Subject: Servo gear drive for our indexing conveyors

We build indexing conveyors for press shops and need a foot-mounted servo motor with a cycloidal gearbox, complete with holding brake and absolute encoder. Today we couple separate units together on site, and lining them up costs us half a day per machine. We would take 2,000 drives a year and can pay about 1,500 euros each.

The motor is to give 2 kW at 2,000 rpm through an 11:1 reduction. At the output we need 95 N·m continuously and 283 N·m at peak. The chain wheel puts 3.3 kN across the shaft, at the middle of its free length, and up to 2.8 kN along it towards the motor. With the supply off, the brake must hold a standing load of 283 N·m at the output. We always approach a position from the same side, so lost motion of up to 2 degrees at the output is acceptable. The encoder must resolve 16,384 counts per motor turn and keep its count when the machine is off.

The drive must fit our existing beds and wheels:
- shaft 38 h6 x 55, key 10 x 8 x 50, M8 thread in the end
- axis 120 mm above the bed; four M12 bolts at 190 x 115 mm, the first pair 79 mm behind the shaft's tip
- cables from above, with plugs for MIL-DTL-5015 receptacles 24-10, 10SL-4 and 20-29
- amplifier 200 V three-phase, 11 A continuous and 33 A peak; brake supply 24 V DC; encoder supply 5 V, with a backup battery in the amplifier

The guard allows 480 mm of length from the shaft's tip and 300 mm of height above the bed, not counting the cables' plugs. The drive is hoisted into place, and our hoist takes 50 kg.

The halls are at 0 to 40 °C, with oil mist, metal dust and hosing down, so we need IP65.

**Design reasoning**

**What the load asks of each shaft**

- Motor torque: 2,000 W / 209 rad/s = 9.55 N·m, and three times that, 28.6 N·m, at peak.
- Output: 9.55 x 11 x 0.9 = 95 N·m at 182 rpm; peak 28.6 x 11 x 0.9 = 283 N·m. The 0.9 is an assumed efficiency.
- Brake: 283 / 11 = 26 N·m if it sits on the motor shaft.
- Shaft load: 3.3 kN acts 27.5 mm behind the tip, well ahead of any bearing.

**Layout: everything on one line**

| Choice | Alternative | Why it loses |
|---|---|---|
| Motor shaft carries the eccentric itself | Separate motor, coupling and reducer | A jaw coupling for 28.6 N·m is about 78 mm long; added to 430 mm it passes the 480 limit, and it costs more |
| Two 13 mm discs, half a turn apart | One 26 mm disc | About 1.3 kg swinging on 3 mm at 2,000 rpm shakes with some 170 N |
| Brake on the motor shaft | Brake on the output | On the same lining it needs 283 / (2 x 0.28 x 0.0565) = 8.9 kN of spring, against 1.36 kN |
| Pin circle 140 | Pin circle 160 | The ring would grow from 102 to 112 mm radius and leave 8 mm above the bed for cradle and foot |
| Aluminium motor frame | Iron frame | 0.52 dm³ would weigh 2.3 kg more, and each frame would have to be cast |

From the output backwards come the footed casing, ring housing, adaptor, motor frame, rear plate, brake housing and encoder. The adaptor is also the motor's front shield.

**A gear stage that needs no profile grinding**

Discs with 11 lobes roll inside 12 rollers, which gives 11:1 in one stage. The throw is 3 mm. Eight pins on an 88 mm circle stand in 22 mm holes in the discs and take off the slow rotation.

At peak each disc carries 141.5 N·m. The most loaded output pin takes 4 x 141.5 / (8 x 0.044) = 1.6 kN. The far disc acts 23 mm from the pin's root, so bending there is 1,608 x 23 / 171 = 216 MPa. Hardened bearing steel yields only above 1,500 MPa; fatigue at the press fit is still to be worked out.

The 2 degrees of lost motion and the price settle how the lobes are made. They are milled, then hardened, and lie 0.1 mm inside the true curve to absorb the quench's scatter. Lobes and ring rollers then give about 0.27 / 33 rad = 0.47°, and the output rollers 0.17 / 44 rad = 0.22°. That is about 0.7° before bearing play. Grinding the profile would buy accuracy that nobody asked for. Faces, bore and holes are ground.

**Holding the overhung shaft**

A 6308 and a 6013 sit 43.5 mm apart, centre to centre. The load is 57 mm ahead of the 6308, which takes 3.3 x 100.5 / 43.5 = 7.6 kN; the 6013 takes 4.3 kN. The 6308's static rating is near 24 kN.

A push goes through the shrunk seal collar and the 6308 to a circlip in the casing; the collar's 0.04 mm of shrink holds some 16 kN. A pull goes through the 6013 to a shoulder. Between the two there is 0.3 mm of end play.

At the keyway a 33 mm core remains, and peak torque gives 283,000 / 7,056 = 40 MPa. With the chain's bending the equivalent stress is 73 MPa, and the notch at most triples that; tempered 42CrMo4 yields above 550 MPa.

**Three bearings on one rotor**

The 6207 in the adaptor locates the rotor. The 6206 at the rear is preloaded by a wave washer. The 6304 at the tip runs inside the output flange and can float 1.5 mm, so output thrust doesn't reach the motor. Three bearings only work if they line up, so the spigots on the ring housing and the adaptor's motor end have just 0.03 mm of play, and the rear plate's has 0.04.

**Motor**

The stator has twelve tooth coils, and the rotor eight magnets 45 mm long at 49 mm radius, with a 0.7 mm gap over the band. Rated shear at the magnets is 9.55 / (2π x 0.049² x 0.045) = 14 kPa, modest enough to try without a fan. The stack is shrunk 0.25 mm into the heated frame and pinned.

**Brake**

Six springs of 226 N press an armature on a lined disc: 2 x 0.28 x 1,356 x 0.0565 = 43 N·m. The lining is ordered for a friction of 0.4, so 0.28 is the low case. Three sleeves set the 0.3 mm air gap. Hot, at 21.6 V and over a 0.4 mm gap, the coil is estimated to pull 1,600 N; this is still to be tested.

**Encoder that comes off whole**

A code track of 64 periods, each read to 256 steps, gives 16,384 counts. A magnet on the encoder's shaft lets the board count turns on the amplifier's battery; the board's circuit isn't drawn. A moulded Oldham coupling with sprung tongues, wider than their slots, drives it without play. Three unevenly spaced screws, reached through the board, release the calibrated unit.

**Pieces, materials and processes at 2,000 a year**

| Pieces | Material | Process and what it asks |
|---|---|---|
| Casing, ring housing, adaptor | cast iron | sand cast with draft; critical seats turned together |
| Output shaft | 42CrMo4 | forged, turned, ground |
| Discs | 100Cr6 | forged, milled, hardened, part ground |
| Eccentric | 100Cr6 | turned, broached, hardened, ground |
| Gear pins; rollers | 100Cr6 | headed; turned; all hardened and ground |
| Motor frame | 6063-T6 | sawn from an extrusion, so one section throughout |
| Laminations | M400-50A | progressive die |
| Rear plate, brake housing, encoder base and cover, power box | A380 | die cast, with even walls and draft |
| Motor shaft, rotor core, brake hub | C45 | turned and milled |
| Brake magnet body, armature, plates | S235 | cut from plate, then machined |
| Coupling; stator insulators | PPS-GF40; PBT-GF30 | moulded |
| Ring and housing gaskets | gasket card (NBR-bonded aramid fibre) | steel-rule die |

Bearings, seals, O-rings, magnets, linings, receptacles and fasteners are bought. So is the potted brake coil; the stator is wound in place.

**Leads that let the receptacles lift**

All three receptacles face up. The phase leads pass a silicone bush in the frame and make a loop in the power box, so the receptacle can be lifted off. The encoder leads loop in the cover, so that it comes off far enough to reach their plug. The earth lead ends on a screw in the frame.

**Assembly and service**

1. Fit the front bearing and its retainer in the adaptor, press in the rotor, then guide the stator and frame over it.
2. Add the rear plate and brake hub. Free the built brake with 24 V and slide it on; the hub's cone centres the disc.
3. Screw on the calibrated encoder, teach it the poles' angle and close the cover.
4. Stand the motor up. Add seal, studs, ring housing, discs and eccentric.
5. Lower the built casing on; the output pins' coned heads find the discs. Tighten the six M10 nuts and fit the grease plugs.

Undoing those six nuts opens the gear stage without opening the motor.

**Check against the brief**

| Target | Verdict |
|---|---|
| 2 kW, 95 and 283 N·m, 11:1 | ratio met; torque, efficiency and heating at 40 °C to be tested; an efficiency under 0.9 calls for a longer stack |
| 3.3 kN across, 2.8 kN along | bearings' static load met by calculation, 7.6 of 24 kN (with the thrust, 0.6 x 7.6 + 0.5 x 2.8 = 6.0 kN, which is less); feet to be tested, bearing life to be worked out |
| Brake holds 283 N·m | met by calculation: 43 x 11 = 473 N·m |
| Lost motion 2° | about 0.7° estimated; to be tested |
| 16,384 counts, kept when off | 64 x 256 counts by layout; resolution, accuracy and backup to be tested |
| Shaft 38 h6 x 55 | met: the seal collar is 18 mm long, which spans the seal and ends where the seat does; at 21 mm it would leave a wheel's hub only 52 mm |
| Key, end thread, bed, plugs, supplies | sizes met as drawn: key 10 x 8 x 50, M8, axis 120 mm, holes 190 x 115 mm from 79 mm, receptacles 24-10, 10SL-4 and 20-29; the draw of 11 and 33 A is to be tested, and the beds' room for the feet, which run on to 287 mm behind the tip to keep the drive from tipping, is to be checked |
| Length 480, height 300 | met: 430 and 264 mm, over the eyebolt |
| 50 kg | met on the estimate of 45 kg; to be weighed |
| IP65 | every joint has a seal or a tight fit, but the output seal, a type A, must become an AS with a dust lip; to be tested |
| 1,500 euros | not costed, which must be done before release; milled lobes, the shared motor shaft, the small brake and the extruded frame serve it, and the brake's battery adds to it |

Weak points, and what covers each or must still do so:
- The brake has no hand release, so a load stays held until 24 V returns. That could keep someone pinned by the conveyor, so a 24 V battery with a 10SL-4 plug must come with each drive; it isn't in the model yet. It must hang charged by the machine before anyone works beside it, and frees the brake once the load is propped.
- The winding has no temperature sensor; the heating test must show that the amplifier's overload trip keeps it below class F's 155 °C, or a sensor must be added on the power receptacle's free pins.
- The frame loses its grip on the stator near 157 °C, or 146 °C with the widest bore, and then only the pin holds it: 28.6 / 0.08 = 358 N at peak, of 3.16 kN in single shear.
- The centre of mass lies about 216 mm behind the shaft's tip. Feet that ended at 214 mm would let 45 kg tip onto the fitter, so a heel behind each of the casing's rear feet runs on under the motor to 287 mm, for 0.5 kg more iron in all. Loose on the bed, the drive then tips only under 45 x 9.81 x 71 / 143 = 219 N pressed down on the encoder's end. Someone leaning there can still reach that, so the drive must be bolted down before the hoist lets go.

design.py (build123d, millimetres) builds the pieces and their assembly, and ends with product, the parts list, where each made piece names the folder of its shop programs. Its other words: bodies: what moves as one, the first standing still; joins: how the copies of a body hold; joints: a tree, each at 0 in the pose drawn; after: joints that move first; stops: copies that meet at the end of a range; couples: gears, screws, belts and cables; springs: their two ends; cables: drawn only; order: each copy with the way it comes from, and how far; show: about six seconds of the product at work; stands: false if it is held, hung or bolted down; mounted: what a wall, door or bench holds; carries: the load of its use; yearly: how many are made in a year; spec: the ratings, loads, sizes and flows of such a product; drives: what moves each axis; tolerances: datums, sizes and fits that matter, by piece. Part 1 of 3:

FILE: design.py
"""Foot-mounted servo gear drive: a 2 kW brake motor with an absolute encoder, on a cycloidal reducer of 11:1.

The axis runs along y, with the shaft's tip at y = 0. A piece on the axis has its own z toward the output and its own y upward.
Outlines are lists of (x, y) and turned sections lists of (radius, z); a third number rounds that corner."""
import functools
import math

from build123d import *


# ---------------------------------------------------------------- along the axis
CENTRE_HEIGHT = 120
GASKET_T = 0.3
RING_W = 35.4
ADAPTOR_L = 69
FRAME_L = 75
PLATE_T = 8
HOUSING_L = 48
BASE_T = 8
Y_CASING = -152  # joint face of the casing
Y_GEAR = Y_CASING - GASKET_T - RING_W / 2  # middle of the gear stage
Y_ADAPTOR = Y_GEAR - RING_W / 2 - GASKET_T
Y_FRAME = Y_ADAPTOR - ADAPTOR_L
Y_PLATE = Y_FRAME - FRAME_L
Y_HOUSING = Y_PLATE - PLATE_T - GASKET_T
Y_BASE = Y_HOUSING - HOUSING_L
Y_COVER = Y_BASE - BASE_T

# ---------------------------------------------------------------- fits, threads, standard parts
SAND_DRAFT = 1
DIE_DRAFT = 0.6
CORE_DRAFT = 1.5
LEAD = 0.5  # lead-in chamfers
PRESS = 0.03  # on the shaft
SEAT = 0.01  # k5 under a bearing
SLIP = 0.04  # off the shaft
SPIGOT_PLAY = 0.03  # off the large spigots, which keep the rotor's three bearings in line
OUTER_SEAT_D, INNER_SEAT_D, FRONT_SEAT_D = 89.99, 100.02, 72.01  # K7, H7 and H6
KEYWAY_UNDER = 0.03  # P9 for an h9 key
TIP_SEAT_D, ENCODER_SEAT_D = 52.02, 19.03  # the tip bearing floats, so that no thrust reaches the motor; the encoder's are bonded
PITCH = {3: 0.5, 4: 0.7, 5: 0.8, 6: 1, 8: 1.25, 10: 1.5}
TAP_DRILL = {3: 2.5, 4: 3.3, 5: 4.2, 6: 5, 8: 6.8, 10: 8.5}
CLEARANCE = {3: 3.4, 4: 4.5, 5: 5.5, 6: 6.6, 8: 9, 10: 11}
SEALING_RING = (6.2, 10, 1)  # DIN 7603 A: bore, outside, thickness
LOCK_WASHER = {3: (5.6, 1), 4: (7, 1.2), 8: (12.7, 2), 10: (16, 2.5)}  # DIN 7980: outside, thickness
CIRCLIP = {10: (9.6, 1, 3.3, 1.8, 1.5), 20: (19, 1.2, 4, 2.6, 2), 25: (23.9, 1.2, 4.4, 3, 2), 35: (33, 1.5, 5.6, 3.9, 2.5)}  # DIN 471: groove, thickness, lug, back, hole
BORE_CIRCLIP = (93.5, 3, 8.6, 7.6, 3.5)  # DIN 472 90 x 3, likewise
OUTER_BEARING = (40, 90, 23)  # 6308: bore, outside, width
INNER_BEARING = (65, 100, 18)  # 6013
TIP_BEARING = (20, 52, 15)  # 6304
FRONT_BEARING = (35, 72, 17)  # 6207
REAR_BEARING = (30, 62, 16)  # 6206
ENCODER_BEARING = (10, 19, 5)  # 6800
OUTPUT_SEAL = (65, 90, 13)
MOTOR_SEAL = (30, 62, 7)  # the front circlip goes in through its seat
WAVE_WASHER = (52.3, 61.6, 0.7, 2.8)  # bore, outside, sheet, working height
ENCODER_WASHER = (15.3, 18.6, 0.25, 1)  # likewise
TIP_SHIM = (20.1, 28, 0.5)  # DIN 988, chosen from 0.1 to 1 so that the circlip just enters
PLUG_D, PLUG_PITCH, PLUG_L, PLUG_PROUD, PLUG_SPOT = 10, 1, 8, 4, 14  # DIN 906 M10x1
PLUG_TAP, PLUG_DRILL = 10, 13
GREASE_WAY_D = 5

# ---------------------------------------------------------------- gear stage
RATIO = 11
RING_PINS = RATIO + 1
PIN_CIRCLE_R = 70
RING_PIN_D, RING_PIN_L = 10, 43
RING_ROLLER_D, RING_ROLLER_L = 15, 29.2
ROLLER_PLAY = 0.05
THROW = 3  # eccentricity
DISC_T, DISC_GAP, DISC_BORE = 13, 3, 58
DISC_RELIEF = 0.1  # the lobes lie this far inside the true curve; the quench scatters them by 0.05
FLANK_ARCS = 6
DISC_Z = (DISC_GAP + DISC_T) / 2
OUTPUT_PINS, OUTPUT_CIRCLE_R = 8, 44
OUTPUT_PIN_D, OUTPUT_PIN_L = 12, 45
PIN_HEAD_D, PIN_HEAD_T, PIN_HEAD_CONE = 15, 2, 1.5  # the head keeps the roller on, and leads it into the discs
OUTPUT_ROLLER_D, OUTPUT_ROLLER_L = 15.9, 29
DISC_HOLE_D = 22  # a 16 mm roller and twice the throw
SPACER_RING = (112, 124.6, DISC_GAP - 0.1)  # bore, outside, width
ECCENTRIC_BORE, ECCENTRIC_L, LOBE_D, RIB_D, RIB_W = 22, 32, 44, 51, 2.6
CAGE_ROLLERS, CAGE_W = 18, 14.4
ECCENTRIC_SPACER_D, ECCENTRIC_SPACER_T = 50, 3
ECCENTRIC_KEY = (6, 6, 28, 3.5, 2.8)  # JIS B 1301, as DIN 6885: width, height, length, depth in the shaft, in the hub

# ---------------------------------------------------------------- ring housing
RING_D = 204
SPIGOT_D, SPIGOT_L, RECESS_L = 162, 4, 4.2
RING_SPIGOT_R = (SPIGOT_D - SPIGOT_PLAY) / 2
RING_BORE, RING_GROOVE_D, RING_GROOVE_W = 138, 156, 29.6
STUDS, STUD_CIRCLE_R, STUD_D, STUD_L, STUD_GRIP, STUD_NUT_END = 6, 90, 10, 85, 15, 26
RATING_PLATE = (25, 44, 0.46)  # along the axis, round it, thickness
RATING_PLATE_AT, RATING_PLATE_Z = 71, -1.5
RIVET_D, RIVET_HOLE_D, RIVET_L, RIVET_SPAN = 2, 2.3, 5, 20  # the span in degrees

# ---------------------------------------------------------------- casing
FLANGE_D, FLANGE_T = 202, 15
NOSE_L, NOSE_D, NOSE_STEP_Z, NECK_D, NECK_Z, CONE_D = 94, 110, 53, 117, 38, 154
FOOT_OUT, FOOT_IN, FOOT_T, FOOT_FRONT, FOOT_REAR = 115, 60, 15, 93, -62
HEEL_IN, HEEL_OUT, HEEL_DROP, HEEL_REAR = 64, 111, 3, -135  # the heels end 71 behind the centre of mass, so that the loose drive doesn't tip
FOOT_HOLE_D, FOOT_HOLE_X, FOOT_HOLE_Z = 14, 95, (73, -42)  # 190 x 115
FOOT_TOP = FOOT_T - CENTRE_HEIGHT
LEG_TOP, LEG_FOOT_X, LEG_T, LEG_SETBACK = (49, -14), 73, 11, 13
SILL_RELIEF, SILL_Z = 2, 45
BLOCK_T, BLOCK_TOP, CRADLE_R = 13, -55, 105
REAR_RIB = (61, 75, -47, -72)  # inner and outer x, z at the foot, height at the block
CASING_FILLET, CASING_EDGE, CASING_PARTING = 5, 1.5, 12
NUT_SPOT_D, NUT_SPOT_DEPTH = 21, 0.5
CASING_PLUG_Z, CASING_PLUG_X = 43, 56.5
OUTER_BEARING_Z, INNER_BEARING_Z = 56, 15
FLANGE_ROOM_D = 120
OUTPUT_END_PLAY = 0.3  # between the circlip, which takes a push, and the shoulder, which takes a pull
CASING_SHOULDER_Z = INNER_BEARING_Z + INNER_BEARING[2] + OUTPUT_END_PLAY
CASING_BORE = [(SPIGOT_D / 2 + LEAD, 0), (SPIGOT_D / 2, LEAD), (SPIGOT_D / 2, RECESS_L), (FLANGE_ROOM_D / 2, RECESS_L), (FLANGE_ROOM_D / 2, INNER_BEARING_Z - 0.5),
               (INNER_BEARING[1] / 2 + 1, INNER_BEARING_Z - 0.5), (INNER_SEAT_D / 2, INNER_BEARING_Z + 0.5), (INNER_SEAT_D / 2, CASING_SHOULDER_Z),
               (OUTER_BEARING[1] / 2 + LEAD, CASING_SHOULDER_Z), (OUTER_SEAT_D / 2, CASING_SHOULDER_Z + LEAD), (OUTER_SEAT_D / 2, NOSE_L)]
BORE_GROOVE_W = 3.15

# ---------------------------------------------------------------- output shaft and collar
SHAFT_D, SHAFT_L = 38, 55  # 38 h6 x 55
OUTPUT_KEY = (10, 8, 50, 5, 3.3)  # JIS B 1301, as DIN 6885
END_HOLE = (8, 18, 22)  # thread, tapped depth, drilled depth
COLLAR_L = 18  # it ends where the wheel's seat does
SHAFT_WAIST_D, SHAFT_SHOULDER_D, OUTPUT_FLANGE_D = 50, 74, 112
Y_OUTER_BEARING = Y_CASING + OUTER_BEARING_Z
Y_INNER_BEARING = Y_CASING + INNER_BEARING_Z
Y_FLANGE_BACK = Y_INNER_BEARING - 2.5
Y_FLANGE_FACE = Y_GEAR + DISC_GAP / 2 + DISC_T + 0.5  # the discs keep their end play under the full thrust
Y_TIP_BEARING = Y_GEAR + ECCENTRIC_L / 2 + ECCENTRIC_SPACER_T
TIP_FLOAT = 1.5
Y_TIP_SHOULDER = Y_TIP_BEARING + TIP_BEARING[2] + TIP_FLOAT
OUTPUT_STEPS = [(SHAFT_D, -SHAFT_L), (OUTER_BEARING[0] + SEAT, Y_OUTER_BEARING), (SHAFT_WAIST_D, Y_INNER_BEARING + INNER_BEARING[2]), (INNER_BEARING[0] + SEAT, Y_INNER_BEARING),
                (SHAFT_SHOULDER_D, Y_FLANGE_BACK), (OUTPUT_FLANGE_D, Y_FLANGE_FACE)]  # diameter, and where it ends
OUTPUT_BORE = [(33, Y_FLANGE_FACE), (33, Y_TIP_BEARING - 1), (TIP_BEARING[1] / 2 + 1, Y_TIP_BEARING - 1), (TIP_SEAT_D / 2, Y_TIP_BEARING), (TIP_SEAT_D / 2, Y_TIP_SHOULDER),
               (21, Y_TIP_SHOULDER), (21, Y_TIP_SHOULDER + 5), (0, Y_TIP_SHOULDER + 5)]

# ---------------------------------------------------------------- the motor's section
MOTOR_HALF, NOTCH, NOTCH_R, CORNER_R = 88, 57, 14, 2.5
MOTOR_SCREW_R = 92
BOLT_ANGLES = (60, 150, 240, 330)  # the adaptor's bolts and the brake housing's screws
PLATE_SCREW_ANGLES = (120, 300)
GROOVE_W, GROOVE_DEPTH = 3.6, 1.6
SIDE_GROOVES, TOP_GROOVES = (27, 35.5), (32, 40, 48)
FRAME_TAP = (8, 19, 23)
MOTOR_SPIGOT_L = 6.5
BIG_CORD, BIG_GROOVE_W, BIG_GROOVE_DEPTH, BIG_GROOVE_Z = 2, 2.65, 1.5, 3.2  # O-rings on both spigots
FRAME_FRONT_BORE, FRAME_REAR_BORE = 161, 158
WINDOW = (22, 8)  # for the phase leads
LEAD_D, LEAD_PITCH, BUSH_L, BUSH_FLANGE, BUSH_SQUEEZE = 2.4, 5, 8, 1, 0.5

# ---------------------------------------------------------------- adaptor
ADAPTOR_D, ADAPTOR_FLANGE_T, MOTOR_FLANGE_T = 201, 19, 13
BOLT_POCKET = [(28, 100), (30, 74, 6), (62, 60), (80, 72), (80, 100)]
EYE_BOSS_W, EYE_BOSS_TOP, EYE_Z, EYE_TURN = 23, 111, -35, 104
EYE_TAP = (8, 16, 20)
STUD_TAP = (STUD_D, 22, 25)
STUD_BOSS_D, STUD_BOSS_L = 20, 12  # under the lowest stud
ADAPTOR_PLUG_ANGLES, ADAPTOR_PLUG_Z, ADAPTOR_PLUG_R = (70, 110), -9.5, 98.5
GREASE_WAY_R = 65
LAND = (105, 120, 3.3)  # the first disc runs against it: bore, outside, height
FRONT_BEARING_Z, HUB_R, HUB_END_Z, CAVITY_FLOOR_Z = -20, 50, -37.15, -19
RETAINER = (66, 98, 6.35)  # it seats on the hub, just clear of the bearing
RETAINER_SCREW_R, RETAINER_ANGLES, RETAINER_TAP = 43, (90, 210, 330), (5, 12, 15)
ADAPTOR_RIBS, ADAPTOR_RIB_T = 6, 7
ADAPTOR_SPIGOT_R, SEAL_SHOULDER_R = (FRAME_FRONT_BORE - SPIGOT_PLAY) / 2, 28
ADAPTOR_SEATS = [(FRONT_BEARING[1] / 2 + 1, HUB_END_Z), (FRONT_SEAT_D / 2, HUB_END_Z + 1), (FRONT_SEAT_D / 2, FRONT_BEARING_Z), (31, FRONT_BEARING_Z), (31, FRONT_BEARING_Z + 4),
                 (SEAL_SHOULDER_R, FRONT_BEARING_Z + 4), (SEAL_SHOULDER_R, -RECESS_L - MOTOR_SEAL[2] - 0.5)]
SEAL_SEAT = [(MOTOR_SEAL[1] / 2 + LEAD, -RECESS_L), (MOTOR_SEAL[1] / 2, -RECESS_L - 1.2), (MOTOR_SEAL[1] / 2, ADAPTOR_SEATS[-1][1]), ADAPTOR_SEATS[-1]]

# ---------------------------------------------------------------- stator and rotor
SLOTS, POLES = 12, 8
STATOR_D, STATOR_BORE, LAMINATION_T, LAMINATIONS = 160, 100, 0.5, 90
STACK_L = LAMINATIONS * LAMINATION_T
STACK_INSET = 12
STATOR_SHRINK = 0.25  # put in at 200 C; at 110 C the frame still grips by 0.09, and it lets go at 157 C
STATOR_PIN = (3, 12, 0.6)  # ISO 8752: diameter, length, wall; it clocks the stack
Y_STACK = Y_FRAME - STACK_INSET  # its front face
SLOT_FLOOR_R, TOOTH_W, SHOE_R, SLOT_MOUTH = 71.5, 13, 53, 3
INSULATOR_T, INSULATOR_WALL, INSULATOR_H = 2, 1.5, 11.5
COIL_FROM, COIL_TO, COIL_T, LINER_T = 54.6, 68.6, (6.3, 9), 0.4
PHASE_RING = (146, 153, 6)  # bore, outside, width
CORE_D, CORE_BORE, MAGNET_SEAT_R, MAGNET_PLAY = 92, 45, 43, 0.1
MAGNET_D, MAGNET_W, BAND_T = 98, 28, 0.3
MAGNET_BEVEL = (6, 1.5)  # wide, deep; with the width it holds the cogging to 0.35 N m peak to peak
Y_FRONT_BEARING = Y_ADAPTOR + FRONT_BEARING_Z - FRONT_BEARING[2]
REAR_BEARING_Z = -2
Y_REAR_BEARING = Y_PLATE + REAR_BEARING_Z
HUB_BORE, HUB_L, HUB_FLATS, HUB_CORNER_R, HUB_PLAY = 25, 20, 40, 8, 0.1
HUB_NOSE_D, HUB_CONE_L = 35, 7  # the cone picks up a disc that lies 2.5 off centre
HUB_KEY = (8, 7, 18, 4, 3.3)  # JIS B 1301, as DIN 6885
Y_HUB = Y_PLATE - PLATE_T - 2  # its front face
Y_TIP_CIRCLIP = Y_TIP_BEARING + TIP_BEARING[2] + TIP_SHIM[2]
Y_ROTOR_TIP = Y_TIP_CIRCLIP + 3.5
Y_ROTOR_END = Y_BASE + 16
MOTOR_STEPS = [(d, y - Y_ROTOR_TIP) for d, y in [
    (TIP_BEARING[0] + SEAT, Y_GEAR + ECCENTRIC_L / 2 - 0.3), (ECCENTRIC_BORE - SEAT, Y_GEAR - ECCENTRIC_L / 2 - ECCENTRIC_SPACER_T), (MOTOR_SEAL[0], Y_FRONT_BEARING + FRONT_BEARING[2] + 5),
    (FRONT_BEARING[0] + SEAT, Y_FRONT_BEARING), (44, Y_STACK), (CORE_BORE + 2 * PRESS, Y_STACK - STACK_L), (52, Y_STACK - STACK_L - 2.5), (38, Y_REAR_BEARING + REAR_BEARING[2]),
    (REAR_BEARING[0] + SEAT, Y_REAR_BEARING - 1), (29, Y_HUB), (HUB_BORE - SEAT, Y_HUB - HUB_L - 3.5), (20, Y_ROTOR_END)]]
MOTOR_GROOVES = [(TIP_BEARING[0], Y_TIP_CIRCLIP - Y_ROTOR_TIP), (FRONT_BEARING[0], Y_FRONT_BEARING + FRONT_BEARING[2] - Y_ROTOR_TIP),
                 (HUB_BORE, Y_HUB - HUB_L - CIRCLIP[HUB_BORE][1] - 0.1 - Y_ROTOR_TIP)]  # circlip's size, rear flank of its groove

# ---------------------------------------------------------------- rear plate and brake housing
PLATE_WEB_T, PLATE_HUB_R, PLATE_RIM_R, PLATE_HOLE_D, PLATE_RIBS, PLATE_RIB_T = 4, 36, 74.5, 46, 6, 3
PLATE_HUB_Z = REAR_BEARING_Z + REAR_BEARING[2]
REGISTER_D, REGISTER_BORE, REGISTER_L = 159, 155, 3.3
HOUSING_WALL, HOUSING_BORE_R, HOLLOW = 6, 79, (66, 166)  # the bore's draft centres the brake
EAR_CORE = [(40, 85, 3), (40, 76, 3), (53, 67, 2), (53, 85, 3)]
POCKET_CORE = [(40, 85, 3), (40, 77, 3), (44.5, 72.8, 2), (53, 72.8, 2), (53, 85, 3)]  # behind a screw's pocket
SCALLOPS, SCALLOP_R = ((77, (128, 308)), (75, (40, 52, 142, 220, 232, 322))), 6  # they thin the wall at the notches: radius and angles
POCKET_R, FRONT_POCKET_L, REAR_POCKET_L = 8, 14.5, 10
PAD_W, PAD_DEPTH, REBATE = 50, 2, (4.5, 3)
BLOCK_W, BRAKE_BLOCK_TOP, BRAKE_BLOCK_Z, BRAKE_HOLE_D = 27, 100, -20.7, 19
BRAKE_SCREW_R, BRAKE_SCREW_ANGLES = 71, (30, 150, 270)
BASE_HUB_D, BASE_SCREW_R, BASE_SCREW_ANGLES = 28, 25.5, (55, 185, 300)  # uneven, so that the encoder fits one way only

# ---------------------------------------------------------------- brake
BRAKE_D, BRAKE_BORE, MAGNET_BODY_L = 156, 56, 20
COIL_GROOVE = (78, 124, 13)  # bore, outside, depth; hot, at 21.6 V and over a gap of 0.4 the coil pulls 1600 N
BRAKE_LEAD_D, BRAKE_LEAD_DEPTH, BRAKE_LEAD_L = 8, 10, (BRAKE_D - COIL_GROOVE[1]) / 2 + 1
AIR_GAP, ARMATURE_T, LINING, BOND_T, CARRIER_T, FIXED_PLATE_T = 0.3, 7, (98, 128, 1.5), 0.05, 3, 4.5
LINED_DISC_T = CARRIER_T + 2 * (BOND_T + LINING[2])
SLEEVE_D, SLEEVE_L = 10, AIR_GAP + ARMATURE_T + LINED_DISC_T
SPRINGS, SPRING_R, SPRING_POCKET = 6, 69, (10.5, 17.5)
SPRING_D, SPRING_WIRE, SPRING_COILS, SPRING_FREE = 10, 1.8, 6, 24.8  # 226 N each as fitted: 43 N m at a friction of 0.28, 62 at 0.4
SPRING_L = SPRING_POCKET[1] + AIR_GAP
Y_POLES = Y_BASE + HOUSING_WALL + MAGNET_BODY_L
Y_BRAKE_DISC = Y_POLES + AIR_GAP + ARMATURE_T + LINING[2] + BOND_T

# ---------------------------------------------------------------- encoder
ENCODER_HALF, ENCODER_FLAT = 40, 29
BASE_STEP = (0.6, 1.5)  # round its foot: deep, long
COVER_L, COVER_FLANGE_T, COVER_WALL, COVER_EDGE_R = 34, 7, 3, 2
COVER_SCREW, COVER_SEAT_T, COVER_SPOT_D = (28, 34.5), 4, 8
BOSS_W, BOSS_TOP, BOSS_OVERHANG = 39, 58, 4.5
ENCODER_PORT_Z, ENCODER_PORT = -14.7, (33, 14, -8)  # the receptacle's room: across, deep, and where its window begins
BOSS_HOLES = (15, 44, 3, 3.5)  # x, height, across, deep
COVER_BORE, SMALL_CORD, SMALL_GROOVE_W, SMALL_RING_BORE = 74.4, 1.5, 2, 72
FACE_RING_BORE = 58  # O-ring between base and brake housing
BASE_WEB_T, BASE_SPIGOT_L, BASE_RIM_R, BASE_HUB_L = 4.5, 5, 33, 7
POST_D, POST_R, POST_ANGLES, POST_L, POST_TAP = 7, 29.5, (30, 150, 270), 15, (3, 7.5, 9.5)
BOARD_D, BOARD_T, BOARD_HOLE_D, ACCESS_D = 68, 1.6, 3.2, 8
CODE_DISC, TRACK_R, TRACK_PERIODS = (12, 42, 1), 17.5, 64
ENCODER_SHAFT_TIP, CODE_DISC_Z = 12, -12
ENCODER_BEARING_Z = (0, -ENCODER_WASHER[3] - ENCODER_BEARING[2])
ENCODER_STEPS = [(d, z - ENCODER_SHAFT_TIP) for d, z in [(ENCODER_BEARING[0] + SEAT / 2, ENCODER_BEARING_Z[1]), (12.5, CODE_DISC_Z + 2), (22, CODE_DISC_Z), (CODE_DISC[0] - SLIP, CODE_DISC_Z - CODE_DISC[2])]]
TURN_MAGNET = (6, 2.5)  # magnetised across its diameter
COUPLING_D, COUPLING_T, SLOT_W, SLOT_DEPTH = 16, 3, 3.2, 3
TONGUE_W, TONGUE_H, TONGUE_SLIT, TONGUE_FREE = 3.35, 5, 1.2, 2.2  # each is two leaves, which the slot bends in at this height
ROOT_GROOVE_W, ROOT_GROOVE_DEPTH, ROOT_GROOVE_R = 1.2, 1, 0.5  # beside and between the leaves, which spring from its floor
TONGUE_BAND, SLOT_BAND = 0.045, 0.02  # plus or minus, on the width
Y_COUPLING = Y_BASE + ENCODER_SHAFT_TIP + TONGUE_FREE + COUPLING_T / 2
CUP_D, CUP_DEPTH = 16.6, Y_COUPLING + COUPLING_T / 2 + TONGUE_FREE - Y_ROTOR_END  # in the rotor's end, to centre the coupling
MOTOR_SLOT_Z = MOTOR_STEPS[-1][1] + CUP_DEPTH + SLOT_DEPTH / 2  # half way down its flanks
CENTRE_HOLE_D = 8  # 60 degrees, deeper than the slot
LIGHT, LIGHT_SUNK, LIGHT_PADS_R = (6, 11, 5), 1, 29
SOCKET, SOCKET_Y = (17.9, 4.5, 6), 24  # JST PH, 8 ways

# ---------------------------------------------------------------- power box and receptacles
Y_POWER = Y_FRAME - 49
BOX_W, BOX_H, BOX_REAR, BOX_FRONT, BOX_SLOPE, BOX_WALL, BOX_HOLE_D = 46, 29.5, -24.5, 37, 5, 4, 36
BOX_RIM, BOX_RECESS, BOX_GASKET_T = 1.2, 1.2, 1.5  # the rim stands on the frame: it earths the box, and holds the squeeze to 20%
RUBBER_T = 0.5
Y_WINDOW = Y_STACK - STACK_L - 6
EARTH_AT = (9, 24)  # from the receptacle's middle
# MIL-DTL-5015 box receptacles: flange, screw square, flange's thickness, thread, height, threads an inch, rear barrel and its length
POWER_PORT = (44.5, 34.9, 3.2, 38.1, 20.6, 18, 35, 12)  # shell 24, 1 1/2-18
ENCODER_PORT_SHELL = (38.1, 29.4, 3.2, 31.8, 17, 18, 28.6, 9)  # shell 20, 1 1/4-18
BRAKE_PORT = (25.4, 18.3, 2.8, 15.9, 14.3, 24, 15.9, 8)  # shell 10SL, 5/8-24
LABEL_T = 0.1


# ================================================================ helpers
def polar(radius, angles):
    return [(radius * math.cos(math.radians(a)), radius * math.sin(math.radians(a))) for a in angles]


def circle_of(count, start=0):
    return [start + 360 * k / count for k in range(count)]


def turned_by(points, angle):
    c, s = math.cos(math.radians(angle)), math.sin(math.radians(angle))
    return [(p[0] * c - p[1] * s, p[0] * s + p[1] * c, *p[2:]) for p in points]


def all_round(points, count=4):
    return [p for angle in circle_of(count) for p in turned_by(points, angle)]


def mirrored(points):
    return [(-p[0], *p[1:]) for p in reversed(points)]


def outline(points, plane=Plane.XY):
    """A closed outline on a plane, with its corners rounded."""
    if sum(a[0] * b[1] - a[1] * b[0] for a, b in zip(points, points[1:] + points[:1])) < 0:
        points = points[::-1]
    with BuildSketch(plane) as sketch:
        Polygon(*[p[:2] for p in points], align=None)
        for radius in {p[2] for p in points if len(p) > 2}:
            fillet([sketch.vertices().sort_by_distance((*p[:2], 0))[0] for p in points if p[2:] == (radius,)], radius)
    return sketch.sketch


def section(points):
    return outline(points, Plane.XZ)


def annulus(bore, outside, start, end, edge=0):
    r, big = bore / 2, outside / 2
    if not edge:
        return section([(r, start), (big, start), (big, end), (r, end)])
    inner = [(r + edge, end), (r, end - edge), (r, start + edge), (r + edge, start)] if bore else [(0, end), (0, start)]
    return section([(big - edge, start), (big, start + edge), (big, end - edge), (big - edge, end), *inner])


def stepped(steps, edge=LEAD):
    """The turned outline of a shaft from z = 0 rearward; each outside corner is chamfered."""
    points, start, before = [], 0, 0
    for (d, end), after in zip(steps, [s[0] for s in steps[1:]] + [0]):
        r = d / 2
        rise, fall = [step if step < edge + 0.55 else edge for step in ((d - before) / 2, (d - after) / 2)]
        points += [(r - rise, start), (r, start - rise)] if rise > 0 else [(r, start)]
        points += [(r, end + fall), (r - fall, end)] if fall > 0 else [(r, end)]
        start, before = end, d
    return [p for p, q in zip(points, [None] + points) if q is None or math.dist(p, q) > 1e-6]


def from_front(points, z):
    return Locations(*[(*p, z) for p in points])


def from_rear(points, z):
    return Locations(*[Location((*p, z), (180, 0, 0)) for p in points])


def from_top(points, y):
    return Locations(*[Location((x, y, z), (-90, 0, 0)) for x, z in points])


def radial(angle, radius, z):
    """A place on a cylinder about the axis, with its z outward and its y along the axis."""
    (x, y), (u, v) = polar(1, (angle, angle + 90))
    return Location(Plane((radius * x, radius * y, z), x_dir=(u, v, 0), z_dir=(x, y, 0)))


def square_of(side, middle=0):
    return [(x * side / 2, middle + y * side / 2) for x, y in ((1, 1), (-1, 1), (-1, -1), (1, -1))]


class Drilled(BasePartObject):
    """A hole down from each place, with the drill's point; thread is the major diameter and depth of its tapped part."""

    def __init__(self, d, depth, thread=None):
        mouth = [(thread[0] / 2, 0), (thread[0] / 2, -thread[1]), (d / 2, -thread[1])] if thread else [(d / 2, 0)]
        with BuildPart(mode=Mode.PRIVATE) as hole:
            revolve(section([(0, 0), *mouth, (d / 2, -depth), (0, -depth - 0.3 * d)]), Axis.Z)
        super().__init__(hole.part, mode=Mode.SUBTRACT)


class Tapped(Drilled):
    def __init__(self, d, tapped, drilled):
        super().__init__(TAP_DRILL[d], drilled, (d, tapped))


class Bored(BasePartObject):
    """A flat-bottomed hole down from each place; it also clears what stands above."""

    def __init__(self, d, depth, above=0):
        super().__init__(Solid.make_cylinder(d / 2, depth + above, Plane.XY.offset(-depth)), mode=Mode.SUBTRACT)


class Chamfered(BasePartObject):
    """A through hole with its middle at each place, and a lead-in at both mouths."""

    def __init__(self, d, length):
        r, z = d / 2, length / 2
        with BuildPart(mode=Mode.PRIVATE) as hole:
            revolve(section([(0, z), (r + LEAD, z), (r, z - LEAD), (r, LEAD - z), (r + LEAD, -z), (0, -z)]), Axis.Z)
        super().__init__(hole.part, mode=Mode.SUBTRACT)


def lean(length, angle):
    return length * math.tan(math.radians(angle))


def level_edges(part, z, axis=2):
    return part.edges().filter_by(lambda e: all(abs(tuple(e @ t)[axis] - z) < 1e-4 for t in (0, 0.5, 1)))


def motor_corner(grow=0):
    half, notch = MOTOR_HALF + grow, NOTCH + grow
    return [(half, notch, CORNER_R + grow), (notch, notch, NOTCH_R - grow), (notch, half, CORNER_R + grow)]


def motor_outline(grow=0):
    return all_round(motor_corner(grow))


STUD_SPOTS = polar(STUD_CIRCLE_R, circle_of(STUDS, 90))
BOLT_SPOTS = polar(MOTOR_SCREW_R, BOLT_ANGLES)
PLATE_SCREW_SPOTS = polar(MOTOR_SCREW_R, PLATE_SCREW_ANGLES)
RING_PIN_SPOTS = polar(PIN_CIRCLE_R, circle_of(RING_PINS))
OUTPUT_PIN_SPOTS = polar(OUTPUT_CIRCLE_R, circle_of(OUTPUT_PINS, 180 / OUTPUT_PINS))
RETAINER_SPOTS = polar(RETAINER_SCREW_R, RETAINER_ANGLES)
BRAKE_SCREW_SPOTS = polar(BRAKE_SCREW_R, BRAKE_SCREW_ANGLES)
SPRING_SPOTS = polar(SPRING_R, circle_of(SPRINGS))
BASE_SCREW_SPOTS = polar(BASE_SCREW_R, BASE_SCREW_ANGLES)
ACCESS_SPOTS = mirrored(BASE_SCREW_SPOTS)  # in the board, which faces the rear
POST_SPOTS = polar(POST_R, POST_ANGLES)
COVER_SCREW_SPOTS = all_round([COVER_SCREW])
FOOT_HOLES = [(side * FOOT_HOLE_X, z) for side in (1, -1) for z in FOOT_HOLE_Z]
RIVET_ANGLES = [RATING_PLATE_AT + side * RIVET_SPAN / 2 for side in (-1, 1)]


# ================================================================ reducer
def casing_nose(end):
    return [(0, FLANGE_T), (CONE_D / 2, FLANGE_T), (NECK_D / 2 + 0.5, NECK_Z, 20), (NECK_D / 2, NOSE_STEP_Z, 4), (NOSE_D / 2 + lean(NOSE_L - NOSE_STEP_Z - 4, SAND_DRAFT), NOSE_STEP_Z + 4, 11),
            (NOSE_D / 2 - lean(end - NOSE_L, SAND_DRAFT), end, 4), (0, end)]


def casing_front():
    """Nose, legs and the front of the feet, blended into a web that is trimmed afterwards."""
    end, top = NOSE_L + 10, FOOT_TOP + 0.7
    legs = [LEG_TOP, (LEG_FOOT_X + 1, top, 8), (FOOT_OUT + 20, top), (FOOT_OUT + 20, -CENTRE_HEIGHT - 20)]
    arch = [(LEG_TOP[0] - LEG_T - 2, LEG_TOP[1]), (LEG_FOOT_X - LEG_T - 1, top, 8)]
    setback = [(-CENTRE_HEIGHT - 30, FOOT_FRONT), (FOOT_TOP - 0.8, FOOT_FRONT), (FOOT_TOP - 0.8, FOOT_FRONT - LEG_SETBACK, 6), (-25, NOSE_L - 5), (NOSE_D, NOSE_L - 5), (NOSE_D, end + 9),
               (-CENTRE_HEIGHT - 30, end + 9)]
    bay = [(FOOT_IN + 0.2, FOOT_FRONT + 1), (FOOT_IN - 2, SILL_Z + 28, 20), (30, SILL_Z, 40)]
    with BuildPart() as front:
        extrude(outline([*legs, *mirrored(legs), *mirrored(arch)[::-1], *arch[::-1]], Plane.XY.offset(FLANGE_T)), amount=end - FLANGE_T, taper=SAND_DRAFT)
        revolve(section(casing_nose(end + 5)), Axis.Z)
        seams = front.edges(Select.NEW).filter_by(lambda e: abs((e @ 0).Z - (e @ 1).Z) > 1e-3)
        outer = seams.filter_by(lambda e: abs((e @ 0.5).X) > LEG_TOP[0] - LEG_T / 2 + 0.27 * (LEG_TOP[1] - (e @ 0.5).Y))
        inner = [e @ 0.5 for e in seams - outer]
        fillet(outer, 2 * CASING_FILLET)
        fillet([front.edges().sort_by_distance(p)[0] for p in inner], CASING_FILLET)
        Cylinder(2 * FLANGE_D, FLANGE_T, align=(Align.CENTER, Align.CENTER, Align.MIN))
        fillet(level_edges(front, FLANGE_T).filter_by(lambda e: e.length < 2 * FLANGE_D), CASING_FILLET)
        extrude(outline(setback, Plane.YZ), amount=FLANGE_D, both=True, mode=Mode.SUBTRACT)  # the legs lean back from the nose
        revolve(section(casing_nose(NOSE_L)), Axis.Z)
        extrude(outline(bay + mirrored(bay), Plane.XZ.offset(-top - 8)), amount=FOOT_T + 50, mode=Mode.SUBTRACT)  # the sill's hollow front
    return front.part


def casing_rear():
    """Behind the web: the cradle under the ring, its ribs and the rear of the feet."""
    inner, outer, toe, head = REAR_RIB
    side = [(BLOCK_TOP + 9, 1), (BLOCK_TOP + 9, 0), (BLOCK_TOP + 0.2, 0, 4), (BLOCK_TOP, -BLOCK_T, 3), (FOOT_TOP + 0.6, -BLOCK_T, CASING_FILLET), (FOOT_TOP - 0.3, FOOT_REAR, 2),
            (-CENTRE_HEIGHT - 20, FOOT_REAR), (-CENTRE_HEIGHT - 20, 1)]
    gap = [(FOOT_IN - 0.8, 2 - BLOCK_T, CASING_FILLET), (FOOT_IN + 0.1, FOOT_REAR - 1)]
    with BuildPart() as rear:
        extrude(outline(side, Plane.YZ), amount=FOOT_OUT + 20, both=True)
        for way in (1, -1):
            rib = [[(way * (inner + k), FOOT_TOP - 6), (way * (outer - k), FOOT_TOP - 6), (way * (outer - k), y, 3), (way * (inner + k), y, 3)] for k, y in ((0, head), (1, FOOT_TOP - 1))]
            loft([outline(rib[0], Plane.XY.offset(1 - BLOCK_T)), outline(rib[1], Plane.XY.offset(toe))], ruled=True)
        extrude(outline(gap + mirrored(gap), Plane.XZ), amount=CENTRE_HEIGHT + 30, both=True, mode=Mode.SUBTRACT)
        revolve(section([(0, 0), (CRADLE_R, 0), (CRADLE_R + 3, FOOT_REAR), (0, FOOT_REAR)]), Axis.Z, mode=Mode.SUBTRACT)
    return rear.part


def casing_face():
    """The casing seen along the axis: the flange runs out into the feet."""
    out, knee, sole, sill = FOOT_OUT + 1.3, FOOT_TOP - 5, -CENTRE_HEIGHT - 4, SILL_RELIEF - CENTRE_HEIGHT
    tangent = math.degrees(math.acos(FLANGE_D / 2 / math.hypot(out, knee)) + math.atan2(knee, out))
    web = [*polar(FLANGE_D / 2, (tangent,)), (out, knee), (out, sole), (FOOT_IN - 1.3, sole), (FOOT_IN - 1.3, sill)]
    with BuildSketch(Plane.XY.offset(CASING_PARTING)) as face:
        with BuildLine():
            Polyline(*web, *mirrored(web))
            ThreePointArc(web[0], (0, FLANGE_D / 2), mirrored(web)[-1])
        make_face()
    return face.sketch


@functools.cache
def casing_casting():
    """The casing as it leaves the sand, without machining stock. It parts at the flange."""
    with BuildPart(mode=Mode.PRIVATE) as envelope:
        extrude(casing_face(), amount=NOSE_L, taper=SAND_DRAFT)
        mirror(about=Plane.XY.offset(CASING_PARTING))
    with BuildPart() as casting:
        add(casing_front())
        add(casing_rear())
        add(envelope.part, mode=Mode.INTERSECT)
        fillet(level_edges(casting, 0).filter_by(GeomType.CIRCLE).sort_by(SortBy.RADIUS)[-1], CASING_EDGE)  # the cradle's root
        for z in (FLANGE_T, 0):  # each round runs on from the flange's rim along the feet
            fillet(level_edges(casting, z).sort_by_distance((0, FLANGE_D / 2, z))[0], CASING_EDGE)
        sole, top = -CENTRE_HEIGHT - 2.5, FOOT_TOP - HEEL_DROP
        heel = [(HEEL_IN, sole), (HEEL_OUT, sole), (HEEL_OUT, top, 3), (HEEL_IN, top, 3)]
        for points in (heel, mirrored(heel)):  # each starts inside its foot
            extrude(outline(points, Plane.XY.offset(FOOT_REAR + 5)), amount=HEEL_REAR - FOOT_REAR - 5, taper=SAND_DRAFT)
    return casting.part


def make_casing():
    with BuildPart() as casing:
        add(casing_casting())
        with Locations((0, -CENTRE_HEIGHT, 0)):
            Box(3 * FOOT_OUT, 10, 3 * FOOT_FRONT, align=(Align.CENTER, Align.MAX, Align.CENTER), mode=Mode.SUBTRACT)  # the soles
        revolve(section([(0, 0), *CASING_BORE[:-1], (OUTER_SEAT_D / 2, NOSE_L - 1), (OUTER_SEAT_D / 2 + 1, NOSE_L), (0, NOSE_L)]), Axis.Z, mode=Mode.SUBTRACT)
        revolve(annulus(0, BORE_CIRCLIP[0], OUTER_BEARING_Z - BORE_GROOVE_W, OUTER_BEARING_Z), Axis.Z, mode=Mode.SUBTRACT)
        with from_front(STUD_SPOTS, FLANGE_T):
            Bored(CLEARANCE[STUD_D], FLANGE_T)
            Bored(NUT_SPOT_D, NUT_SPOT_DEPTH, above=10)
        with from_top(FOOT_HOLES, FOOT_TOP):
            Bored(FOOT_HOLE_D, FOOT_T, above=3)
        with Locations(radial(0, CASING_PLUG_X, CASING_PLUG_Z)):
            Bored(PLUG_SPOT, 0, above=6)
            Bored(PLUG_D, CASING_PLUG_X - OUTER_BEARING[1] / 2 + 2)
    return casing.part


def ring_outside(side):
    face, end = side * RING_W / 2, side * (RING_W / 2 + SPIGOT_L)
    return [(RING_SPIGOT_R - LEAD, end), (RING_SPIGOT_R, end - side * LEAD), (RING_SPIGOT_R, face), (RING_D / 2 - LEAD, face), (RING_D / 2, face - side * LEAD)]


def make_ring_housing():
    end = RING_W / 2 + SPIGOT_L
    with BuildPart() as ring:
        revolve(section([(RING_BORE / 2, end), *ring_outside(1), *ring_outside(-1)[::-1], (RING_BORE / 2, -end)]), Axis.Z)
        revolve(annulus(0, RING_GROOVE_D, -RING_GROOVE_W / 2, RING_GROOVE_W / 2), Axis.Z, mode=Mode.SUBTRACT)  # room for the rollers
        with from_front(RING_PIN_SPOTS, end):
            Bored(RING_PIN_D, 2 * end)
        with from_front(STUD_SPOTS, end):
            Bored(CLEARANCE[STUD_D], 2 * end)
        with Locations(*[radial(a, RING_D / 2, RATING_PLATE_Z) for a in RIVET_ANGLES]):
            Drilled(RIVET_D, RIVET_L + 1)
    return ring.part


def make_ring_gasket():
    with BuildPart() as gasket:
        with BuildSketch():
            Circle(ADAPTOR_D / 2 - 0.5)
            Circle(SPIGOT_D / 2 + 0.3, mode=Mode.SUBTRACT)
            with Locations(*STUD_SPOTS):
                Circle(CLEARANCE[STUD_D] / 2, mode=Mode.SUBTRACT)
        extrude(amount=GASKET_T)
    return gasket.part


def make_rating_plate():
    width, length, t = RATING_PLATE
    arc = math.degrees(length / (RING_D / 2))
    with BuildPart() as plate:
        revolve(annulus(RING_D, RING_D + 2 * t, -width / 2, width / 2).rotate(Axis.Z, -arc / 2), Axis.Z, arc)
        with Locations(*[radial(a - RATING_PLATE_AT, RING_D / 2 + t, 0) for a in RIVET_ANGLES]):
            Bored(RIVET_HOLE_D, 2 * t, above=t)
    return plate.part


def disc_point(angle, grow=0):
    """A point of the disc's outline: the path of a ring pin's centre, less the roller's radius."""
    t = math.radians(angle)
    x, y = PIN_CIRCLE_R * math.cos(t) - THROW * math.cos(RING_PINS * t), PIN_CIRCLE_R * math.sin(t) - THROW * math.sin(RING_PINS * t)
    u, v = PIN_CIRCLE_R * math.cos(t) - THROW * RING_PINS * math.cos(RING_PINS * t), PIN_CIRCLE_R * math.sin(t) - THROW * RING_PINS * math.sin(RING_PINS * t)
    inward = (RING_ROLLER_D / 2 + DISC_RELIEF - grow) / math.hypot(u, v)
    return x - inward * u, y - inward * v


def disc_outline(grow=0):
    flank = [(k / (2 * FLANK_ARCS)) ** 1.4 * 180 / RATIO for k in range(2 * FLANK_ARCS)]  # closer in the tight root
    lobe = [*flank, 180 / RATIO, *[360 / RATIO - a for a in flank[:0:-1]]]
    points = [disc_point(start + a, grow) for start in circle_of(RATIO) for a in lobe]
    with BuildSketch() as sketch:
        with BuildLine():
            for k in range(0, len(points), 2):
                ThreePointArc(points[k], points[k + 1], points[(k + 2) % len(points)])
        make_face()
    return sketch.sketch


def make_cycloid_disc():
    with BuildPart() as disc:
        extrude(disc_outline(), amount=DISC_T / 2, both=True)
        Chamfered(DISC_BORE, DISC_T)
        with Locations(*OUTPUT_PIN_SPOTS):
            Chamfered(DISC_HOLE_D, DISC_T)
    return disc.part


def bush(bore, outside, length, edge=0.3):
    with BuildPart() as part:
        revolve(annulus(bore, outside, 0, length, edge), Axis.Z)
    return part.part


RING_PIN, RING_ROLLER = (0, RING_PIN_D - 0.02, RING_PIN_L), (RING_PIN_D + ROLLER_PLAY, RING_ROLLER_D, RING_ROLLER_L)  # bore, outside, length
OUTPUT_PIN_R, OUTPUT_ROLLER = (OUTPUT_PIN_D + PRESS) / 2, (OUTPUT_PIN_D + 0.1, OUTPUT_ROLLER_D, OUTPUT_ROLLER_L)
OUTPUT_PIN = [(0, -PIN_HEAD_T), (PIN_HEAD_D / 2 - PIN_HEAD_CONE, -PIN_HEAD_T), (PIN_HEAD_D / 2, PIN_HEAD_CONE - PIN_HEAD_T), (PIN_HEAD_D / 2, 0), (OUTPUT_PIN_R, 0), (OUTPUT_PIN_R, OUTPUT_PIN_L - LEAD),
              (OUTPUT_PIN_R - LEAD, OUTPUT_PIN_L), (0, OUTPUT_PIN_L)]
INNER_SPACER, BRAKE_SLEEVE = (ECCENTRIC_BORE + 0.1, ECCENTRIC_SPACER_D, ECCENTRIC_SPACER_T), (CLEARANCE[6], SLEEVE_D, SLEEVE_L)


def make_disc_spacer():
    return bush(*SPACER_RING)


def make_ring_pin():
    return bush(*RING_PIN, LEAD)


def make_ring_roller():
    return bush(*RING_ROLLER)


def make_output_pin():
    with BuildPart() as pin:
        revolve(section(OUTPUT_PIN), Axis.Z)
    return pin.part


def make_output_roller():
    return bush(*OUTPUT_ROLLER)


def hub_keyway(key, bore):
    return outline([(-key[0] / 2, 0), (key[0] / 2, 0), (key[0] / 2, bore / 2 + key[4]), (-key[0] / 2, bore / 2 + key[4])])


def make_eccentric():
    with BuildPart() as eccentric:
        Cylinder(RIB_D / 2, RIB_W)
        for side in (1, -1):  # two lobes, half a turn apart
            with BuildSketch():
                with Locations((-side * THROW, 0)):
                    Circle(LOBE_D / 2)
            extrude(amount=side * ECCENTRIC_L / 2)
        chamfer(level_edges(eccentric, ECCENTRIC_L / 2) + level_edges(eccentric, -ECCENTRIC_L / 2), LEAD)
        Chamfered(ECCENTRIC_BORE, ECCENTRIC_L)
        extrude(hub_keyway(ECCENTRIC_KEY, ECCENTRIC_BORE), amount=ECCENTRIC_L / 2, both=True, mode=Mode.SUBTRACT)
    return eccentric.part


def make_inner_spacer():
    return bush(*INNER_SPACER)


OUTER_SPACER = [(TIP_BEARING[0] / 2 + 0.1, 0), (ECCENTRIC_SPACER_D / 2, 0), (ECCENTRIC_SPACER_D / 2, 2), (14, 2), (14, ECCENTRIC_SPACER_T), (TIP_BEARING[0] / 2 + 0.1, ECCENTRIC_SPACER_T)]


def make_outer_spacer():
    with BuildPart() as spacer:  # its boss touches the tip bearing's inner ring only
        revolve(section(OUTER_SPACER), Axis.Z)
    return spacer.part

def make_output_shaft():
    width, _, length, depth, _ = OUTPUT_KEY
    with BuildPart() as shaft:
        revolve(section([(0, 0), *stepped(OUTPUT_STEPS, 1), *OUTPUT_BORE]), Axis.Z)
        Tapped(*END_HOLE)
        with from_front(OUTPUT_PIN_SPOTS, Y_FLANGE_BACK):
            Bored(OUTPUT_PIN_D, Y_FLANGE_BACK - Y_FLANGE_FACE)
        with BuildSketch(Plane.XZ.offset(depth - SHAFT_D / 2)):
            SlotOverall(2 * length, width - KEYWAY_UNDER, rotation=90)
        extrude(amount=-depth, mode=Mode.SUBTRACT)
    return shaft.part


COLLAR_R, COLLAR_BORE_R, COLLAR_BOSS = OUTPUT_SEAL[0] / 2, (OUTER_BEARING[0] - PRESS) / 2, [(26, 0), (26, 1)]
COLLAR_FRONT = [(COLLAR_R - LEAD, COLLAR_L), (COLLAR_R, COLLAR_L - 1.5)]


def make_seal_collar():
    bore = COLLAR_BORE_R
    with BuildPart() as collar:  # its boss touches the bearing's inner ring only
        revolve(section([(bore + LEAD, 0), *COLLAR_BOSS, (COLLAR_R, COLLAR_BOSS[1][1]), *COLLAR_FRONT[::-1], (bore + LEAD, COLLAR_L), (bore, COLLAR_L - LEAD), (bore, LEAD)]), Axis.Z)
    return collar.part


@functools.cache
def adaptor_casting():
    """The adaptor as it leaves the sand, without machining stock. It parts at the round flange's rear face; four cores form the corners."""
    parting, neck = Plane.XY.offset(-ADAPTOR_FLANGE_T), ADAPTOR_L - ADAPTOR_FLANGE_T - MOTOR_FLANGE_T
    grow = lean(ADAPTOR_L - ADAPTOR_FLANGE_T, SAND_DRAFT)
    side = [(EYE_BOSS_W / 2 + 0.5, -ADAPTOR_FLANGE_T), (EYE_BOSS_W / 2 - 0.1, EYE_Z - EYE_BOSS_W / 2, EYE_BOSS_W / 2 - 0.5)]
    with BuildPart(mode=Mode.PRIVATE) as boss:
        extrude(outline(side + mirrored(side), Plane.XZ.offset(-EYE_BOSS_TOP)), amount=EYE_BOSS_TOP - MOTOR_HALF + 2)
    with BuildPart() as casting:
        extrude(outline(motor_outline(grow), parting), amount=-neck, taper=SAND_DRAFT)
        add(boss.part)
        fillet(casting.edges(Select.NEW).filter_by(lambda e: (e @ 0.5).Z < -ADAPTOR_FLANGE_T - 1), 4)
        for angle in circle_of(4):
            extrude(outline(turned_by(BOLT_POCKET, angle), parting), amount=-neck, mode=Mode.SUBTRACT)
        revolve(annulus(0, 3 * MOTOR_HALF, -ADAPTOR_FLANGE_T, 0), Axis.Z)
        fillet(level_edges(casting, -ADAPTOR_FLANGE_T).filter_by(lambda e: e.length < ADAPTOR_D), 3)
        revolve(section([(0, 0), (ADAPTOR_D / 2 - lean(ADAPTOR_FLANGE_T, SAND_DRAFT), 0), (ADAPTOR_D / 2, -ADAPTOR_FLANGE_T), (ADAPTOR_D / 2 - lean(neck, SAND_DRAFT), MOTOR_FLANGE_T - ADAPTOR_L),
                         (0, MOTOR_FLANGE_T - ADAPTOR_L)]), Axis.Z, mode=Mode.INTERSECT)
        extrude(outline(motor_outline(lean(MOTOR_FLANGE_T, SAND_DRAFT)), Plane.XY.offset(MOTOR_FLANGE_T - ADAPTOR_L)), amount=-MOTOR_FLANGE_T, taper=SAND_DRAFT)
        add(boss.part)
        with Locations(Location((0, -STUD_CIRCLE_R, -ADAPTOR_FLANGE_T), (180, 0, 0))):
            Cone(STUD_BOSS_D / 2, STUD_BOSS_D / 2 - 0.5, STUD_BOSS_L, align=(Align.CENTER, Align.CENTER, Align.MIN))
        end = -ADAPTOR_L - MOTOR_SPIGOT_L
        revolve(section([(0, -ADAPTOR_L), (ADAPTOR_SPIGOT_R, -ADAPTOR_L), (ADAPTOR_SPIGOT_R, end), (0, end)]), Axis.Z)
        with BuildPart(mode=Mode.SUBTRACT):  # the hollow round the bearing's hub, with its ribs
            revolve(section([(0, end), (75, end), (74.6, end + 13), (70, end + 20), (69, CAVITY_FLOOR_Z, 4), (HUB_R + 0.6, CAVITY_FLOOR_Z, 4), (HUB_R, HUB_END_Z), (0, HUB_END_Z)]), Axis.Z)
            for angle in circle_of(ADAPTOR_RIBS):
                rib = turned_by([(HUB_R - 3, -ADAPTOR_RIB_T / 2), (73, -ADAPTOR_RIB_T / 2), (73, ADAPTOR_RIB_T / 2), (HUB_R - 3, ADAPTOR_RIB_T / 2)], angle)
                extrude(outline(rib, Plane.XY.offset(CAVITY_FLOOR_Z + 1)), amount=-15, taper=2, mode=Mode.SUBTRACT)
    return casting.part


def make_adaptor():
    end, spigot = -ADAPTOR_L - MOTOR_SPIGOT_L, ADAPTOR_SPIGOT_R
    with BuildPart() as adaptor:
        add(adaptor_casting())
        revolve(section([(0, 0), (SPIGOT_D / 2 + LEAD, 0), (SPIGOT_D / 2, -LEAD), (SPIGOT_D / 2, -RECESS_L), *SEAL_SEAT, *ADAPTOR_SEATS[-2::-1], (0, HUB_END_Z)]), Axis.Z, mode=Mode.SUBTRACT)
        revolve(annulus(LAND[0], LAND[1], -RECESS_L, LAND[2]), Axis.Z)
        revolve(section([(spigot - LEAD, end), (spigot, end + LEAD), (spigot, end)]), Axis.Z, mode=Mode.SUBTRACT)
        groove = -ADAPTOR_L - BIG_GROOVE_Z
        revolve(annulus(FRAME_FRONT_BORE - 2 * BIG_GROOVE_DEPTH, FRAME_FRONT_BORE, groove - BIG_GROOVE_W / 2, groove + BIG_GROOVE_W / 2), Axis.Z, mode=Mode.SUBTRACT)
        with from_front(STUD_SPOTS, 0):
            Tapped(*STUD_TAP)
        with from_rear(RETAINER_SPOTS, HUB_END_Z):
            Tapped(*RETAINER_TAP)
        with from_rear(BOLT_SPOTS, -ADAPTOR_L):
            Bored(CLEARANCE[8], MOTOR_FLANGE_T)
        with from_top([(0, EYE_Z)], EYE_BOSS_TOP):
            Tapped(*EYE_TAP)
        with Locations(*[radial(a, ADAPTOR_PLUG_R, ADAPTOR_PLUG_Z) for a in ADAPTOR_PLUG_ANGLES]):
            Bored(PLUG_SPOT, 0, above=3)
            Drilled(PLUG_D - PLUG_PITCH, PLUG_DRILL, (PLUG_D, PLUG_TAP))
            Drilled(GREASE_WAY_D, ADAPTOR_PLUG_R - GREASE_WAY_R + 3)
        with from_front(polar(GREASE_WAY_R, ADAPTOR_PLUG_ANGLES), -RECESS_L):
            Drilled(GREASE_WAY_D - 1, -ADAPTOR_PLUG_Z - RECESS_L)
    return adaptor.part


def make_bearing_retainer():
    with BuildPart() as retainer:
        revolve(annulus(RETAINER[0], RETAINER[1], 0, RETAINER[2]), Axis.Z)
        with from_front(RETAINER_SPOTS, RETAINER[2]):
            Bored(CLEARANCE[5], RETAINER[2])
    return retainer.part


# ================================================================ motor
def frame_outline():
    def grooves(middles):
        floor = MOTOR_HALF - GROOVE_DEPTH
        return [p for y in sorted([*middles, *[-m for m in middles]]) for p in
                ((MOTOR_HALF, y - GROOVE_W / 2, 0.5), (floor, y - GROOVE_W / 2, 0.5), (floor, y + GROOVE_W / 2, 0.5), (MOTOR_HALF, y + GROOVE_W / 2, 0.5))]
    return all_round([*grooves(SIDE_GROOVES), *motor_corner(), *turned_by([*grooves(TOP_GROOVES), *motor_corner()], 90)], 2)


FRAME_BORE = [(FRAME_FRONT_BORE / 2 + 1, 0), (FRAME_FRONT_BORE / 2, -1), (FRAME_FRONT_BORE / 2, -MOTOR_SPIGOT_L - 1), (STATOR_D / 2, -MOTOR_SPIGOT_L - 3), (STATOR_D / 2, -STACK_INSET - STACK_L),
              (FRAME_REAR_BORE / 2, -STACK_INSET - STACK_L), (FRAME_REAR_BORE / 2, 1 - FRAME_L), (FRAME_REAR_BORE / 2 + 1, -FRAME_L)]
BOX_SCREW_SPOTS = square_of(POWER_PORT[1], Y_POWER - Y_FRAME)
BOX_TAP = (3, 6.8, 7.8)  # blind, so that no water follows the screws in
STATOR_PIN_SPOT = (0, -STACK_INSET - STACK_L / 2)  # under the power box
EARTH_SPOT = (EARTH_AT[0], Y_POWER - Y_FRAME + EARTH_AT[1])


def make_motor_frame():
    with BuildPart() as frame:
        extrude(outline(frame_outline()), amount=-FRAME_L)
        revolve(section([(0, 0), *FRAME_BORE, (0, -FRAME_L)]), Axis.Z, mode=Mode.SUBTRACT)
        with from_front(BOLT_SPOTS, 0):
            Tapped(*FRAME_TAP)
        with from_rear(BOLT_SPOTS + PLATE_SCREW_SPOTS, -FRAME_L):
            Tapped(*FRAME_TAP)
        with from_top(BOX_SCREW_SPOTS, MOTOR_HALF):
            Tapped(*BOX_TAP)
        with from_top([STATOR_PIN_SPOT], MOTOR_HALF):
            Bored(STATOR_PIN[0], 13)
        with from_top([EARTH_SPOT], MOTOR_HALF):
            Bored(4, 13)
        with BuildSketch(Plane.XZ.offset(-MOTOR_HALF)):
            with Locations((0, Y_WINDOW - Y_FRAME)):
                SlotOverall(*WINDOW)
        extrude(amount=13, mode=Mode.SUBTRACT)
    return frame.part


def make_lead_bush():
    with BuildPart() as grommet:  # it keeps the phase leads off the window's edge, and grips them
        for grow, amount in ((2.5, BUSH_FLANGE), (BUSH_SQUEEZE, -BUSH_L)):
            with BuildSketch():
                SlotOverall(WINDOW[0] + grow, WINDOW[1] + grow)
            extrude(amount=amount)
        with from_front([(k * LEAD_PITCH, 0) for k in (-1, 0, 1)], BUSH_FLANGE):
            Bored(LEAD_D, BUSH_FLANGE + BUSH_L)
    return grommet.part


def slot_outline(mouth_r):
    """One slot, between the teeth at -15 and +15 degrees."""
    half = 180 / SLOTS
    shoe, root = turned_by([(SHOE_R, -TOOTH_W / 2), (math.sqrt(SLOT_FLOOR_R**2 - TOOTH_W**2 / 4) - 1, -TOOTH_W / 2, 1)], half)
    side = [(mouth_r, SLOT_MOUTH / 2), (SHOE_R - 1.2, SLOT_MOUTH / 2), shoe, root]
    return [*side, (SLOT_FLOOR_R + 0.5, 0, 30), *[(p[0], -p[1], *p[2:]) for p in side[::-1]]]


def stator_face(outside, bore):
    with BuildSketch() as sketch:
        Circle(outside / 2)
        Circle(bore / 2, mode=Mode.SUBTRACT)
        with PolarLocations(0, SLOTS, 180 / SLOTS):
            add(outline(slot_outline(STATOR_BORE / 2 - 2)), mode=Mode.SUBTRACT)
    return sketch.sketch


def pin_notch():
    side = [(STATOR_PIN[0] / 2, MOTOR_HALF - STATOR_PIN[1] - 0.8, 0.5), (STATOR_PIN[0] / 2, STATOR_D / 2 + 0.5)]
    return outline(side + mirrored(side))


def make_lamination():
    with BuildPart() as lamination:
        extrude(stator_face(STATOR_D + STATOR_SHRINK, STATOR_BORE), amount=LAMINATION_T)
        extrude(pin_notch(), amount=LAMINATION_T, mode=Mode.SUBTRACT)
    return lamination.part
